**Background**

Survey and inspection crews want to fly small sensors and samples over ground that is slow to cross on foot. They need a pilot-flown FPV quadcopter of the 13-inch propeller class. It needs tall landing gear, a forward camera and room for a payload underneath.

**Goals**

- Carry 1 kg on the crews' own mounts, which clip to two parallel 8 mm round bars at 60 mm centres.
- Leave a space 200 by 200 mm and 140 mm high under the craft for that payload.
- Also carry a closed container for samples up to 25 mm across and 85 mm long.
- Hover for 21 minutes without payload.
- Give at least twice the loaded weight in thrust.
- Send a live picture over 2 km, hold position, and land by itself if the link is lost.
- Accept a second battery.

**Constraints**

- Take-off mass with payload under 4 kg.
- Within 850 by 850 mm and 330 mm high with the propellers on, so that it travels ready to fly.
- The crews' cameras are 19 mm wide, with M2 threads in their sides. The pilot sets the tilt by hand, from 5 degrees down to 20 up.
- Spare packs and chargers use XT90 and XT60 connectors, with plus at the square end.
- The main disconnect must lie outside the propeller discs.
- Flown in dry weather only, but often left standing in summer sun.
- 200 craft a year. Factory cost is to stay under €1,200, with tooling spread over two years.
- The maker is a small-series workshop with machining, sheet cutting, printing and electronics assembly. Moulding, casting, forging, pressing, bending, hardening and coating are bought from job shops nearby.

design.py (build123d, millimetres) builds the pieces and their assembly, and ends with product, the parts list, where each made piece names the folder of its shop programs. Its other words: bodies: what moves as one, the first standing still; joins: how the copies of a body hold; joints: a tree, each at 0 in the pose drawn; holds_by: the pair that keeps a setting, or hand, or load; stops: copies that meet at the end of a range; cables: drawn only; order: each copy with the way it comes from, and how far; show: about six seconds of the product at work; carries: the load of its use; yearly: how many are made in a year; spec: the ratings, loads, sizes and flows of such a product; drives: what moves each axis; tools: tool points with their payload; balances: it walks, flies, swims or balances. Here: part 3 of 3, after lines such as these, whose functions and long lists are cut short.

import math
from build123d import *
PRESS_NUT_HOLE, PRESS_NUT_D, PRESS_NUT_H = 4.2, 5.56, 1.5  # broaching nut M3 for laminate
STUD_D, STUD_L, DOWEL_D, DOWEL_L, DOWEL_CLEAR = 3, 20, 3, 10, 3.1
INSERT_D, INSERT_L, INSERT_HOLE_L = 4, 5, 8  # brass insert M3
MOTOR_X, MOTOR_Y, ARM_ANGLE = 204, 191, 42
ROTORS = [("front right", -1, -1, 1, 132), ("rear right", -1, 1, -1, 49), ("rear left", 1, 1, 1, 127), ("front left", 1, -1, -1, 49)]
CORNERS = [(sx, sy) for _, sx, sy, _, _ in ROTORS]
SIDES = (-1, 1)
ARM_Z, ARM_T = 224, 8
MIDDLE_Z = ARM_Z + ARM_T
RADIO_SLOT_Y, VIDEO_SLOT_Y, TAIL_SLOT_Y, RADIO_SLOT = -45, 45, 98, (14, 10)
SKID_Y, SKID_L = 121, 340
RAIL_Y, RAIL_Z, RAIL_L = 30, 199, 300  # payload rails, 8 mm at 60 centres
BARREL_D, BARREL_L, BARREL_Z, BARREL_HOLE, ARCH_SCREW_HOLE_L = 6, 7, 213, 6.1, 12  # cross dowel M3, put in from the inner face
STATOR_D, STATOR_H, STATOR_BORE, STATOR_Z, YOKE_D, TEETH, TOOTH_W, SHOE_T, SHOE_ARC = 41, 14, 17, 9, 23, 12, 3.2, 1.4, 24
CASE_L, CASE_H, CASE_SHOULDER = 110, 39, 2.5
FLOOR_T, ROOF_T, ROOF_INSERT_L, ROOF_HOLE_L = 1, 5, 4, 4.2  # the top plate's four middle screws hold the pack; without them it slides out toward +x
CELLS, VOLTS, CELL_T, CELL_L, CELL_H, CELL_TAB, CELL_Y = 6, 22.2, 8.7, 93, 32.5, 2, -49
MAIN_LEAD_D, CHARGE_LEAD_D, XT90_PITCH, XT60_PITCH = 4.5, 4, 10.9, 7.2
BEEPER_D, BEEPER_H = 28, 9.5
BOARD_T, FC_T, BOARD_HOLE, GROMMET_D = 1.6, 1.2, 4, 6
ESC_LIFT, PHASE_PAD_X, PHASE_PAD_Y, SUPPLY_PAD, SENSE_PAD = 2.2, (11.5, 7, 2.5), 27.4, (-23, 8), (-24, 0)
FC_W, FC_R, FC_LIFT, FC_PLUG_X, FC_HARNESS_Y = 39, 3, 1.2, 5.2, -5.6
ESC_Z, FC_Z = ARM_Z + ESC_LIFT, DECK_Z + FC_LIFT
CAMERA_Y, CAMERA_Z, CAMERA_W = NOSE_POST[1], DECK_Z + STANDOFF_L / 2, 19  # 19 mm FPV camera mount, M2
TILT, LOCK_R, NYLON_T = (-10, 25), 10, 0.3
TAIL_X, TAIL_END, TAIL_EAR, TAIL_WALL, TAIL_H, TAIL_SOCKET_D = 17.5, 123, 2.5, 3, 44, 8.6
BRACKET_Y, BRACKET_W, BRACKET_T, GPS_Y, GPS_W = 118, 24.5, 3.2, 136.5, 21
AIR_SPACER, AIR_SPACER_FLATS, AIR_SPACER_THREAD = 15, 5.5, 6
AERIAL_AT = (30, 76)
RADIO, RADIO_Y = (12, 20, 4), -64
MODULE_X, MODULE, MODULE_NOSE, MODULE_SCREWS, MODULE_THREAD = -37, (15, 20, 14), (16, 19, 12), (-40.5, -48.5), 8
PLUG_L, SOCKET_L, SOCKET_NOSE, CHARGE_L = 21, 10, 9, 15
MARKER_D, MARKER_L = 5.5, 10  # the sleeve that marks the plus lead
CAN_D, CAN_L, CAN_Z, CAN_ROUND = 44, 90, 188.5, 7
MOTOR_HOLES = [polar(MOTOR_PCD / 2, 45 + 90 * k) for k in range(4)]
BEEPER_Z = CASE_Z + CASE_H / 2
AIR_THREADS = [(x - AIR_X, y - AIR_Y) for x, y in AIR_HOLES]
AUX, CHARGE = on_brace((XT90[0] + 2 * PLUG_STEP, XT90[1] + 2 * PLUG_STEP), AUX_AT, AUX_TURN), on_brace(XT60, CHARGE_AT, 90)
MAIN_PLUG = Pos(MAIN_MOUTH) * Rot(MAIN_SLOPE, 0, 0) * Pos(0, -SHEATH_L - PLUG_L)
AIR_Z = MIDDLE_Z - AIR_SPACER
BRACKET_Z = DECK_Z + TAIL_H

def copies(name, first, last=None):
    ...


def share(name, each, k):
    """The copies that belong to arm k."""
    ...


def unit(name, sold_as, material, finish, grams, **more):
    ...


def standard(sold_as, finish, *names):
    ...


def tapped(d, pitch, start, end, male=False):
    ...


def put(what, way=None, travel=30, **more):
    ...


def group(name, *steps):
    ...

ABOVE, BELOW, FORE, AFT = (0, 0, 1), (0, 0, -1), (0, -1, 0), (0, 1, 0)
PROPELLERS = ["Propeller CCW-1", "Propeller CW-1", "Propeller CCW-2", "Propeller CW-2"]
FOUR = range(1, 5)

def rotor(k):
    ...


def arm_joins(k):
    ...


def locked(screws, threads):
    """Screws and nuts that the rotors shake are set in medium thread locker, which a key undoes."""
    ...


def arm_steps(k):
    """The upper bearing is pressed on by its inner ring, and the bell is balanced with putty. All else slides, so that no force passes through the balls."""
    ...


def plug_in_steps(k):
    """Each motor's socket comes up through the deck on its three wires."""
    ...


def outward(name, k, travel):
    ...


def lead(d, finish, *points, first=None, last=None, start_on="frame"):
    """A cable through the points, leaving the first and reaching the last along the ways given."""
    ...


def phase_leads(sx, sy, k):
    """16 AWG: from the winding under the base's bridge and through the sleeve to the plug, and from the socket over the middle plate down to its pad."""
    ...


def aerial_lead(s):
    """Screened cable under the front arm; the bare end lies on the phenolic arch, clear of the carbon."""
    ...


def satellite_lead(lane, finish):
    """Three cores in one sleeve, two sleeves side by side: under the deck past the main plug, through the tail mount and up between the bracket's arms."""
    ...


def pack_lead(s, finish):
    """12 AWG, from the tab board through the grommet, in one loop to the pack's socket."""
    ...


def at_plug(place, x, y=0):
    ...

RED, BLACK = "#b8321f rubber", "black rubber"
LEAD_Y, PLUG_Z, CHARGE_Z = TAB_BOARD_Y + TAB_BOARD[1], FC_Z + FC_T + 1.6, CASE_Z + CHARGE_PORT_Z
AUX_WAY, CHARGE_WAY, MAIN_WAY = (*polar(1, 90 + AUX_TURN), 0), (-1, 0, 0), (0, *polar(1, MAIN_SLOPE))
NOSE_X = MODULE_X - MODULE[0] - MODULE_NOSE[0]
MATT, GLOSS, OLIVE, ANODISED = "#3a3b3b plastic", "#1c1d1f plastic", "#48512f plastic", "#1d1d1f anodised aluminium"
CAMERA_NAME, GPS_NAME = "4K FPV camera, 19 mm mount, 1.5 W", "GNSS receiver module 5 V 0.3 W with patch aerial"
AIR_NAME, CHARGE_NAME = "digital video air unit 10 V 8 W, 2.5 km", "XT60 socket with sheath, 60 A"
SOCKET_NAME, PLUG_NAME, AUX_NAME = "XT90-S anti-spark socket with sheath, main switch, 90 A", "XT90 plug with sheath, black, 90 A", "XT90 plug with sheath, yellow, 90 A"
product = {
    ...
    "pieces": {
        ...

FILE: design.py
        **unit("Camera", CAMERA_NAME, "aluminium", "#2c2d30 paint", 42,
               threads=[tapped(2, 0.4, (s * CAMERA_W / 2, y, 0), (s * (CAMERA_W / 2 - 5), y, 0)) for s in SIDES for y in (0, LOCK_R)]),
        **unit("Camera glass", CAMERA_NAME, "glass", "#101826 plastic", 2),
        **unit("Satellite receiver", GPS_NAME, "FR4", "#b9b8b4 plastic", 3), **unit("Patch aerial", GPS_NAME, "ceramic", "#454a7c paint", 5),
        **unit("Compass", "potted compass module 5 V 0.05 W", "epoxy", "#b39a78 plastic", 5),
        **unit("Air unit", AIR_NAME, "aluminium", "#222326 paint", 135, threads=[tapped(3, 0.5, (*p, 0), (*p, -8)) for p in AIR_THREADS]),
        **unit("Aerial socket", AIR_NAME, "brass", "brass", 3),
        **unit("Radio receiver", "2.4 GHz control receiver 5 V 0.5 W, two aerials", "FR4", GLOSS, 3),
        **unit("Power module", "power module 35 V 120 A with current sensor, capacitor 1000 uF 50 V and an ideal diode on each of its two inputs", "PA6", "#303134 plastic", 24,
               threads=[tapped(3, 0.5, (x - MODULE_X, 0, 0), (x - MODULE_X, 0, MODULE_THREAD)) for x in MODULE_SCREWS]),
        **unit("Pack socket", SOCKET_NAME, "PA6", GLOSS, 7), **unit("Pack socket sheath", SOCKET_NAME, "PA6", GLOSS, 1),
        **unit("Pack plug", PLUG_NAME, "PA6", GLOSS, 7), **unit("Pack plug sheath", PLUG_NAME, "PA6", GLOSS, 1),
        **unit("Aux plug", AUX_NAME, "PA6", "#f2b632 plastic", 7), **unit("Aux sheath", AUX_NAME, "PA6", "#4c4d4f plastic", 1),
        **unit("Plus marker", "heat-shrink sleeve 6 mm", "polyolefin", "#c8453a plastic", 0.1, flexible=True),
        **unit("Motor plug", "MR30 three-pole plug, keyed, 30 A peak", "PA6", GLOSS, 1.3), **unit("Motor socket", "MR30 three-pole socket, keyed, 30 A peak", "PA6", GLOSS, 1.2),
        **unit("Plug tape", "double-sided acrylic foam tape 1.1 mm", "foam", BLACK, 0.1), **unit("Aerial clip", "self-adhesive cable clip 2 mm", "PA6", "#55565a plastic", 0.2),
        **unit("Charge plug", CHARGE_NAME, "PA6", "#f2b632 plastic", 4), **unit("Charge sheath", CHARGE_NAME, "PA6", "#4c4d4f plastic", 1),
        **unit("Wire sleeve", "braided cable sleeve 9 mm", "PET", "#2e2f31 plastic", 3, flexible=True),
        **unit("Cable tie", "cable tie 3.6 x 140, nylon, 180 N", "pa66", GLOSS, 0.5, flexible=True),
        **{k: v for name in ("Aux tie", "Charge tie") for k, v in unit(name, "releasable cable tie 3.6 x 140, nylon, 180 N", "pa66", GLOSS, 0.5, flexible=True).items()},
        **unit("Arm wrap", "hook-and-loop cable tie band 10 mm", "fabric", GLOSS, 0.5, flexible=True),
        **unit("Payload strap", "hook-and-loop webbing strap 14 x 400 with buckle", "fabric", "#1b1b1c fabric", 7, flexible=True),
        **unit("Tall grommet", "silicone stack grommet M3 x 9", "silicone", "red rubber", 0.2), **unit("Short grommet", "silicone stack grommet M3 x 3.6", "silicone", "red rubber", 0.1),
        **unit("Cross dowel", "cross dowel barrel nut M3, 6 x 7, slotted, steel", "steel", "blackened steel", 1.2, threads=[tapped(3, 0.5, (0, BARREL_D / 2, 0), (0, -BARREL_D / 2, 0))]),
        **unit("Press nut", "broaching press nut M3 for laminate, hole 4.2", "steel", "#6a6a68 steel", 0.3, threads=[tapped(3, 0.5, (0, 0, PRESS_NUT_H), (0, 0, -PRESS_NUT_H))]),
        **unit("Air unit spacer", "hexagon standoff M3 x 15, male-female, stud 6, aluminium", "aluminium", ANODISED, 1,
               threads=[tapped(3, 0.5, (0, 0, AIR_SPACER), (0, 0, AIR_SPACER - AIR_SPACER_THREAD)), tapped(3, 0.5, (0, 0, 0), (0, 0, -AIR_SPACER_THREAD), male=True)]),
        **standard("ISO7380 M3x6", "blackened steel", "Shaft screw"), **standard("ISO7380 M3x6", "#8a8a88 steel", "Pack screw"),
        **standard("ISO7380 M3x8", "#8a8a88 steel", "Top screw", "Bracket screw"), **standard("ISO7380 M3x8", "blackened steel", "Deck screw", "Air unit screw"),
        **standard("ISO7380 M3x10", "blackened steel", "Module screw", "Strap screw", "Cradle screw"), **standard("ISO7380 M3x12", "blackened steel", "Clamp screw"),
        **standard("ISO7380 M3x14", "#8a8a88 steel", "Arch screw"), **standard("ISO7380 M3x16", "blackened steel", "Brace screw"), **standard("ISO7380 M4x14", "blackened steel", "Motor screw"),
        **standard("ISO10642 M3x25", "blackened steel", "Root screw"), **standard("ISO4762 M2x6", "blackened steel", "Camera screw"),
        **standard(f"STUD M3x{STUD_L}", "stainless steel", "Stud"), **standard("CLINCH M3", "stainless steel", "Clinch nut"), **standard(f"ISO2338 {DOWEL_D}x{DOWEL_L}", "stainless steel", "Arm dowel"),
        **standard("ISO7040 M5", "stainless steel", "Propeller nut"), **standard("ISO10511 M3", "blackened steel", "Post nut", "Hanger nut"), **standard("ISO4032 M3", "zinc steel", "Stack nut"),
        **standard("ISO7089 M5", "stainless steel", "Propeller washer"), **standard("ISO7089 M3", "blackened steel", "Strap washer"), **standard("NYLON M2", GLOSS, "Camera washer"),
        **standard(f"INSERT M3x{INSERT_L}", "brass", "Insert"), **standard(f"INSERT M3x{ROOF_INSERT_L}", "brass", "Roof insert"),
    },
    "bodies": {"frame": ["Bottom plate-1"], **{f"{ROTORS[k - 1][0]} rotor": rotor(k) for k in FOUR}, "camera": ["Camera-1", "Camera glass-1", *copies("Camera screw", 4), *copies("Camera washer", 4)]},
    "joins": [
        *(join for k in FOUR for join in arm_joins(k)),
        *([c, "Bottom plate-1", "press"] for c in (*copies("Clinch nut", 7), *copies("Stud", 8), *copies("Arm dowel", 4))),
        *([skid, arch, "glue"] for skid in copies("Skid", 2) for arch in copies("Leg arch", 2)),
        *([clip, arch, "glue"] for clip, arch in zip(copies("Aerial clip", 2), copies("Leg arch", 2))),
        *([c, plastic, "press"] for c, plastic in zip(copies("Insert", 6), [*2 * ["Plug holder-1"], *2 * ["Beeper bracket-1"], "Tail mount-1", "Cradle-1"])),  # knurled, and melted in
        ["Canister-1", "Cradle-1", "clamp"],
        *([c, "Middle plate-1", "glue"] for c in (*copies("Phase liner", 2), *copies("Radio liner", 3))),
        *([c, "Floor film-1", "glue"] for c in (*copies("Cell", CELLS), "Tab board-1", "Battery floor-1")), *([c, "Battery case-1", "glue"] for c in ("Battery floor-1", "Lead grommet-1")),
        ["Cell foam-1", "Cell-1", "glue"], ["Cell foam-2", f"Cell-{CELLS}", "glue"],
        *([c, "Tab board-1", "solder"] for c in copies("Cell", CELLS)),
        # these four stick on with double-sided tape
        ["Beeper-1", "Beeper bracket-1", "glue"], ["Radio receiver-1", "Middle plate-1", "glue"], ["Satellite receiver-1", "Receiver bracket-1", "glue"], ["Compass-1", "Receiver bracket-1", "glue"],
        ["Pack plug-1", "Plug holder-1", "glue"], ["Pack socket-1", "Pack plug-1", "press"],  # sprung contacts hold this socket and the motors', and a hand parts them
        ["Aux tie-1", "Aux sheath-1", "tie"], ["Aux tie-1", "Side brace-1", "tie"], ["Charge tie-1", "Charge sheath-1", "tie"], ["Charge tie-1", "Rear brace-1", "tie"],
        *locked(copies("Shaft screw", 4), copies("Motor shaft", 4)), *locked(copies("Motor screw", 16), [c for c in copies("Motor base", 4) for _ in MOTOR_HOLES]),
        *locked(copies("Brace screw", 16), copies("Press nut", 16)), *locked(copies("Root screw", 4) + copies("Cradle screw", 2) + ["Strap screw-1"], copies("Clinch nut", 7)),
        *locked(copies("Deck screw", 8) + ["Bracket screw-1", "Clamp screw-1"], copies("Standoff", 4) + copies("Insert", 6)), *locked(copies("Top screw", 4), copies("Standoff", 4)),
        *locked(copies("Arch screw", 4), copies("Cross dowel", 4)), *locked(copies("Stud", 5, 8), copies("Stack nut", 4)),
        *locked(copies("Air unit screw", 4) + copies("Air unit spacer", 4), copies("Air unit spacer", 4) + 4 * ["Air unit-1"]),
        *locked(copies("Module screw", 2), 2 * ["Power module-1"]), *locked(["Camera screw-1", "Camera screw-3"], 2 * ["Camera-1"]),
    ],
    "joints": [
        *({"name": name, "type": "hinge", "on": "frame", "moves": f"{name} rotor", "at": [sx * MOTOR_X, sy * MOTOR_Y, MIDDLE_Z + STATOR_Z], "axis": [0, 0, sense]}
          for name, sx, sy, sense, _ in ROTORS),
        {"name": "camera tilt", "type": "hinge", "on": "frame", "moves": "camera", "at": [0, CAMERA_Y, CAMERA_Z], "axis": [-1, 0, 0], "range": list(TILT),
         "holds_by": ["Camera washer-2", "Camera cheek-1"]},
    ],
    "stops": [{"joint": "camera tilt", "at": end, "between": ["Camera screw-2", "Camera cheek-1"]} for end in TILT],
    # 550 rpm/V is 0.0174 N m/A: 17 A for good, 26 A while a rotor speeds up. The speed controller holds a rotor to 8400 rpm. A propeller lifts 6.4 N at 4800 rpm and 0.11 N m, and nearly 20 N at 8400 rpm and 0.35 N m
    "drives": [{"joint": ROTORS[k - 1][0], "by": [f"Stator-{k}", f"Flux ring-{k}"], "rated": 0.3, "peak": 0.45, "speed": 8400 * 6, "brake": False} for k in FOUR],
    "tools": [{"on": "Rail-1", "at": [0, 0, CAN_Z - CAN_D], "payload_kg": 1}],
    "balances": True,
    "carries": [{"on": copies("Rail", 2), "newtons": 10}],
    # Supply rails:
    #   battery  22.2 V (18 to 25.2), 12 A in hover without payload, 65 A at full thrust, or 80 A when the pack is down to 18 V: six cells, 12 AWG, pack plug, power module, speed controller J1 and J4.
    #            Nothing in the pack cuts this rail in flight; the flight controller holds it to 85 A by the module's sensor, and lands when the cells are low
    #   10 V 1 A   flight controller U4: air unit, and the camera through it
    #   5 V 0.5 A  flight controller U5: radio receiver, satellite receiver, compass, beeper
    #   3.3 V      flight controller U6 for its processor, gyro and barometer; speed controller U5 for its four processors
    # Loads and sensors:
    #   motors 1 to 4, 26 A each at most: speed controller U1 to U4, each with six transistors and a shunt that trips at 29 A, pads J11 to J14, three 16 AWG wires and an MR30 pair on each arm; no brakes, no encoders
    #   throttles, battery voltage and current: flat harness from speed controller J2 to flight controller J1; the current sensor's wire ends on speed controller J3
    #   air unit: flight controller J2; camera: coaxial cable to the air unit; satellite receiver and compass: J3; radio receiver: J4; beeper: J5
    #   stop: the radio disarms all four drives; the pack's socket, behind the case and outside the propellers' discs, is the main switch
    #   the yellow XT90 takes a second pack in the payload strap, through the module's ideal diode, so its pins are dead; the fused XT60 charges the cells. Both are tied to a brace when not in use
    "cables": [
        *(cable for sx, sy in CORNERS for k in range(3) for cable in phase_leads(sx, sy, k)),
        pack_lead(-1, RED), pack_lead(1, BLACK),
        lead(MAIN_LEAD_D, RED, at_plug(MAIN_PLUG, -XT90_PITCH / 2), (-6.5, 44, 214.5), (-10, 34, 212), (-18, 24, 212), (-28, 15.5, 213), (-39, 9, 213), (-49.5, 6, 213.5), (-58, 4.5, 217.5),
             (-63, 4.5, ARM_Z + 1), first=[-v for v in MAIN_WAY], last=(-0.3, 0, 1)),

        lead(MAIN_LEAD_D, BLACK, at_plug(MAIN_PLUG, XT90_PITCH / 2), (5, 43.5, 213.5), (2, 33.5, 210.5), (-5.5, 24.5, 210.5), (-15.5, 17, 212), (-26, 10, 213), (-37.5, 4, 213), (-49.5, 0.5, 213.5), (-58, -0.5, 217.5),
             (-63, -0.5, ARM_Z + 1), first=[-v for v in MAIN_WAY], last=(-0.3, 0, 1)),
        lead(MAIN_LEAD_D, BLACK, (NOSE_X, 2.5, 231), (-82, 1, 231), (-98, -0.5, 231), (-113, 4.5, 231), at_plug(AUX, XT90_PITCH / 2), first=(-1, 0, 0), last=AUX_WAY),
        lead(MAIN_LEAD_D, BLACK, (NOSE_X, -4, 231), (-82, -5, 232), (-100, -5.5, 234.5), (-117, -2.5, 237.5), *(at_plug(AUX, -XT90_PITCH / 2, -back) for back in (MARKER_L + 4, MARKER_L)), at_plug(AUX, -XT90_PITCH / 2), first=(-1, 0, 0), last=AUX_WAY),
        # the module's two bus leads: fine-stranded 12 AWG in silicone, soldered flat on their pads
        *(lead(MAIN_LEAD_D, "#9a9a98 rubber", (MODULE_X, s * (SUPPLY_PAD[1] - 0.5), 230.2), (SUPPLY_PAD[0], s * SUPPLY_PAD[1], ESC_Z + BOARD_T + MAIN_LEAD_D / 2)) for s in SIDES),
        lead(1.6, "white rubber", (MODULE_X, 0, 229.8), (-29, 0, 229.5), (*SENSE_PAD, ESC_Z + BOARD_T + 0.8)),
        lead(CHARGE_LEAD_D, RED, (XT60_PITCH / 2, LEAD_Y, CHARGE_Z), (XT60_PITCH / 2, CASE_L / 2, CHARGE_Z), (0.5, 68, 267), (-11, 80, 267), (-24, 96, 258), (-43, 111, 243), at_plug(CHARGE, -XT60_PITCH / 2),
             first=AFT, last=CHARGE_WAY),
        lead(CHARGE_LEAD_D, BLACK, (-XT60_PITCH / 2, LEAD_Y, CHARGE_Z), (-XT60_PITCH / 2, CASE_L / 2, CHARGE_Z), (-7, 66.5, 264.5), (-15.5, 79, 261), (-25, 98, 251), (-43, 114, 236), at_plug(CHARGE, XT60_PITCH / 2),
             first=AFT, last=CHARGE_WAY),
        lead(1.2, BLACK, (26, 0, 229.4), (29.5, -1, 231), (30.5, -3, 234.5), (28, -4.5, 237.5), (FC_W / 2, FC_HARNESS_Y, PLUG_Z), first=(1, 0, 0), last=(-1, 0, 0)),
        lead(2.2, BLACK, (-FC_PLUG_X, FC_W / 2, PLUG_Z), (-5.5, 35, 238.5), (-4, 42, 236), (-5.5, 47, 229), (-12.5, 51, 225), (-18, 57.5, 224.5), (-20, 66.5, 221.5), (-20, 70, AIR_Z), first=AFT, last=(0, 2, -5)),
        satellite_lead(-0.8, RED), satellite_lead(0.8, BLACK),
        lead(1.2, BLACK, (3, GPS_Y - 8, BRACKET_Z - 6), (3, 125, BRACKET_Z - 2), (3, TAIL_END + 1.8, BRACKET_Z + 2), (3, GPS_Y - GPS_W / 2, BRACKET_Z + BRACKET_T + 1.5)),
        lead(1.8, BLACK, (-FC_PLUG_X, -FC_W / 2, PLUG_Z), (-3, -34, 238.5), (-2.5, RADIO_SLOT_Y + 1.5, 235), (-2, RADIO_SLOT_Y - 3, 231), (-2, RADIO_Y + RADIO[1] / 2, MIDDLE_Z - 2),
             first=FORE, last=FORE),
        lead(1.4, RED, (FC_PLUG_X, -FC_W / 2, PLUG_Z), (4.5, -36, PLUG_Z + 0.3), (4, -52, 239.5), (3, -57.5, 242.5), (2.5, -59, BEEPER_Z - BEEPER_D / 2 + 1), first=FORE, last=ABOVE),
        lead(2, BLACK, (0, CAMERA_Y + 17, CAMERA_Z - 9), (0, -65, 246), (0, -57, 240.5), (0, -40, 239.8), (-12, -27, 240.8), (-21, -20, 240), (-23.5, -7, 238.5), (-23.5, 7, 238.5), (-21, 20, 240),
             (-12, 27, 241), (-3, 35.5, 240.5), (-1.5, 43, 235.5), (-3.5, 46.5, 228), (-10, 48.5, 222.5), (-15.5, 55, 222), (-15, 65, 221), (-15, 69, AIR_Z), first=AFT, last=(0, 2, -5), start_on="camera"),
        lead(3.4, BLACK, (*AERIAL_AT, AIR_Z + 9), (27, 75.5, 234), (20, 81.5, 242.5), (20.5, 89, 248.5), (27.5, 93.5, 253), (36, 92, 254), first=ABOVE, last=(3, -2, 0)),  # whip aerial
        *(aerial_lead(s) for s in SIDES),
    ],
    "order": [
        put("Bottom plate-1"), put(copies("Clinch nut", 4), BELOW, 5), put(copies("Clinch nut", 5, 7), ABOVE, 5), put(copies("Stud", 8), BELOW, 25), put(copies("Arm dowel", 4), ABOVE, 5),
        put("Power module-1", ABOVE), put(copies("Module screw", 2), BELOW, 12), put("Payload strap-1", BELOW), put("Strap washer-1", BELOW, 10), put("Strap screw-1", BELOW, 12),
        put("Gap pad-1", ABOVE, 25), group("speed controller", put("Speed controller-1"), put(copies("Tall grommet", 4), ABOVE, 10)), put("@speed controller", ABOVE),
        *(step for k in FOUR for step in arm_steps(k)),
        group("holder", put("Plug holder-1"), put(copies("Insert", 2), BELOW, 8), put(["Pack plug-1", "Pack plug sheath-1"], [-v for v in MAIN_WAY], 20)),
        group("beeper", put("Beeper bracket-1"), put(copies("Insert", 3, 4), BELOW, 8), put("Beeper-1", FORE)),
        group("deck", put("Middle plate-1"), put([*copies("Phase liner", 2), *copies("Radio liner", 3)], ABOVE, 6), put(copies("Battery pad", 4), ABOVE, 6), put("Radio receiver-1", BELOW),
              put("@holder", MAIN_WAY), put(copies("Deck screw", 5, 6), BELOW, 15), put("@beeper", ABOVE), put(copies("Deck screw", 7, 8), BELOW, 15),
              *(step for k in FOUR for step in (put(f"Standoff-{k}", ABOVE), put(f"Deck screw-{k}", BELOW, 15)))),
        put("@deck", ABOVE, 60), put(copies("Post nut", 4), ABOVE, 10), put(copies("Root screw", 4), ABOVE),
        *(step for k in FOUR for step in plug_in_steps(k)),
        *(step for k in FOUR for step in (group(f"hanger {k}", put(f"Rail hanger-{k}"), outward("Rail bush", k, 12)), put(f"@hanger {k}", BELOW), put(f"Hanger nut-{k}", BELOW))),
        group("flight controller", put("Flight controller-1"), put(copies("Short grommet", 4), ABOVE, 10)), put("@flight controller", ABOVE, 55), put(copies("Stack nut", 4), ABOVE, 10),
        *(step for k, bars in enumerate((["Front brace-1", "Side brace-1"], ["Rear brace-1"], ["Side brace-2"], []), 1)  # round the frame, a corner at a time
          for step in (*(put(bar, BELOW) for bar in bars), put(f"Brace clamp-{k}", BELOW), put(share("Brace screw", 4, k), BELOW))),
        group("air unit", put(["Air unit-1", "Aerial socket-1"]), put(copies("Air unit spacer", 4), ABOVE, 10)), put("@air unit", BELOW, 50), put(copies("Air unit screw", 4), ABOVE),
        group("cradle", put("Cradle-1"), put("Insert-6", ABOVE, 8)), put("@cradle", BELOW, 40), put(copies("Cradle screw", 2), BELOW, 15),
        put("Canister-1", (1, 0, 0), 100), put("Clamp screw-1", BELOW, 20), put("Canister lid-1", (1, 0, 0), 20),
        *(step for k, s in enumerate(SIDES, 1) for step in (group(f"arch {k}", put(f"Leg arch-{k}"), put(share("Cross dowel", 2, k), (-s, 0, 0), 10), put(f"Aerial clip-{k}", (-s, 0, 0), 10)), put(f"@arch {k}", BELOW, 40),
                                                            put(share("Arch screw", 2, k), ABOVE, 20))),
        put(copies("Rail", 2), (1, 0, 0), RAIL_L), put(copies("Skid", 2), (1, 0, 0), SKID_L),
        *(outward("Rail cap", k, 15) for k in FOUR), *(outward("Foot", k, 50) for k in FOUR),
        group("camera", put(["Camera-1", "Camera glass-1"]), put("Camera cheek-1", (-1, 0, 0), 10), put("Camera cheek-2", (1, 0, 0), 10),
              *(put(share(name, 2, k), (s, 0, 0), 10) for k, s in enumerate(SIDES, 1) for name in ("Camera washer", "Camera screw"))), put("@camera", ABOVE, 55),
        group("tail", put("Tail mount-1"), put("Insert-5", ABOVE, 8), put("Receiver bracket-1", ABOVE), put("Bracket screw-1", ABOVE, 12),
              put(["Satellite receiver-1", "Patch aerial-1"], ABOVE), put("Compass-1", BELOW)), put("@tail", ABOVE, 55),
        put("Top plate-1", ABOVE), put(copies("Top screw", 4), ABOVE, 12),
        put("Plus marker-1", ABOVE), put(["Aux plug-1", "Aux sheath-1"], AUX_WAY), put("Aux tie-1", in_place="tied"),
        # the grommet is threaded on the leads before their plugs are soldered on; the top plate springs enough to let the pack slide in
        group("cells", put("Tab board-1"), *(put(c, FORE) for c in copies("Cell", CELLS)), *(put(f"Cell foam-{k}", (s, 0, 0), 10) for k, s in enumerate(SIDES, 1))),
        group("battery", put("Battery floor-1"), put("Floor film-1", ABOVE, 5), put("@cells", ABOVE, 10), put("Lead grommet-1", AFT, 10), put("Battery case-1", ABOVE, 45), put(copies("Roof insert", 4), ABOVE, 8)),
        put("@battery", (1, 0, 0), 70), put(copies("Pack screw", 4), ABOVE, 12), put(["Charge plug-1", "Charge sheath-1"], ABOVE, 20), put("Charge tie-1", in_place="tied"),
        put(PROPELLERS, ABOVE), put(copies("Propeller washer", 4), ABOVE, 15), put(copies("Propeller nut", 4), ABOVE, 15),
        put(["Pack socket-1", "Pack socket sheath-1"], path=[[(SOCKET_NOSE + 1) * v for v in MAIN_WAY], [0, -4, 4], [40, 0, 0]]),
    ],
    "show": [
        {"move": {"camera tilt": TILT[1]}, "seconds": 1},
        {"move": {name: 720 for name, *_ in ROTORS}, "seconds": 1.5},
        {"move": {name: 1980 + 180 * sense for name, _, _, sense, _ in ROTORS}, "seconds": 1.5, "steady": True},
        {"move": {name: 3420 + 180 * (sense + sy) for name, _, sy, sense, _ in ROTORS}, "seconds": 1.5, "steady": True},
        {"move": {"camera tilt": 0}, "seconds": 0.5},
    ],
    "spec": {"grams": 2650,
             "volts": VOLTS, "run_hours": 0.34,  # hovering without payload, on 88% of the pack
             "loads": [{"on": base, "newtons": 20, "way": list(ABOVE)} for base in copies("Motor base", 4)]},  # full thrust
}
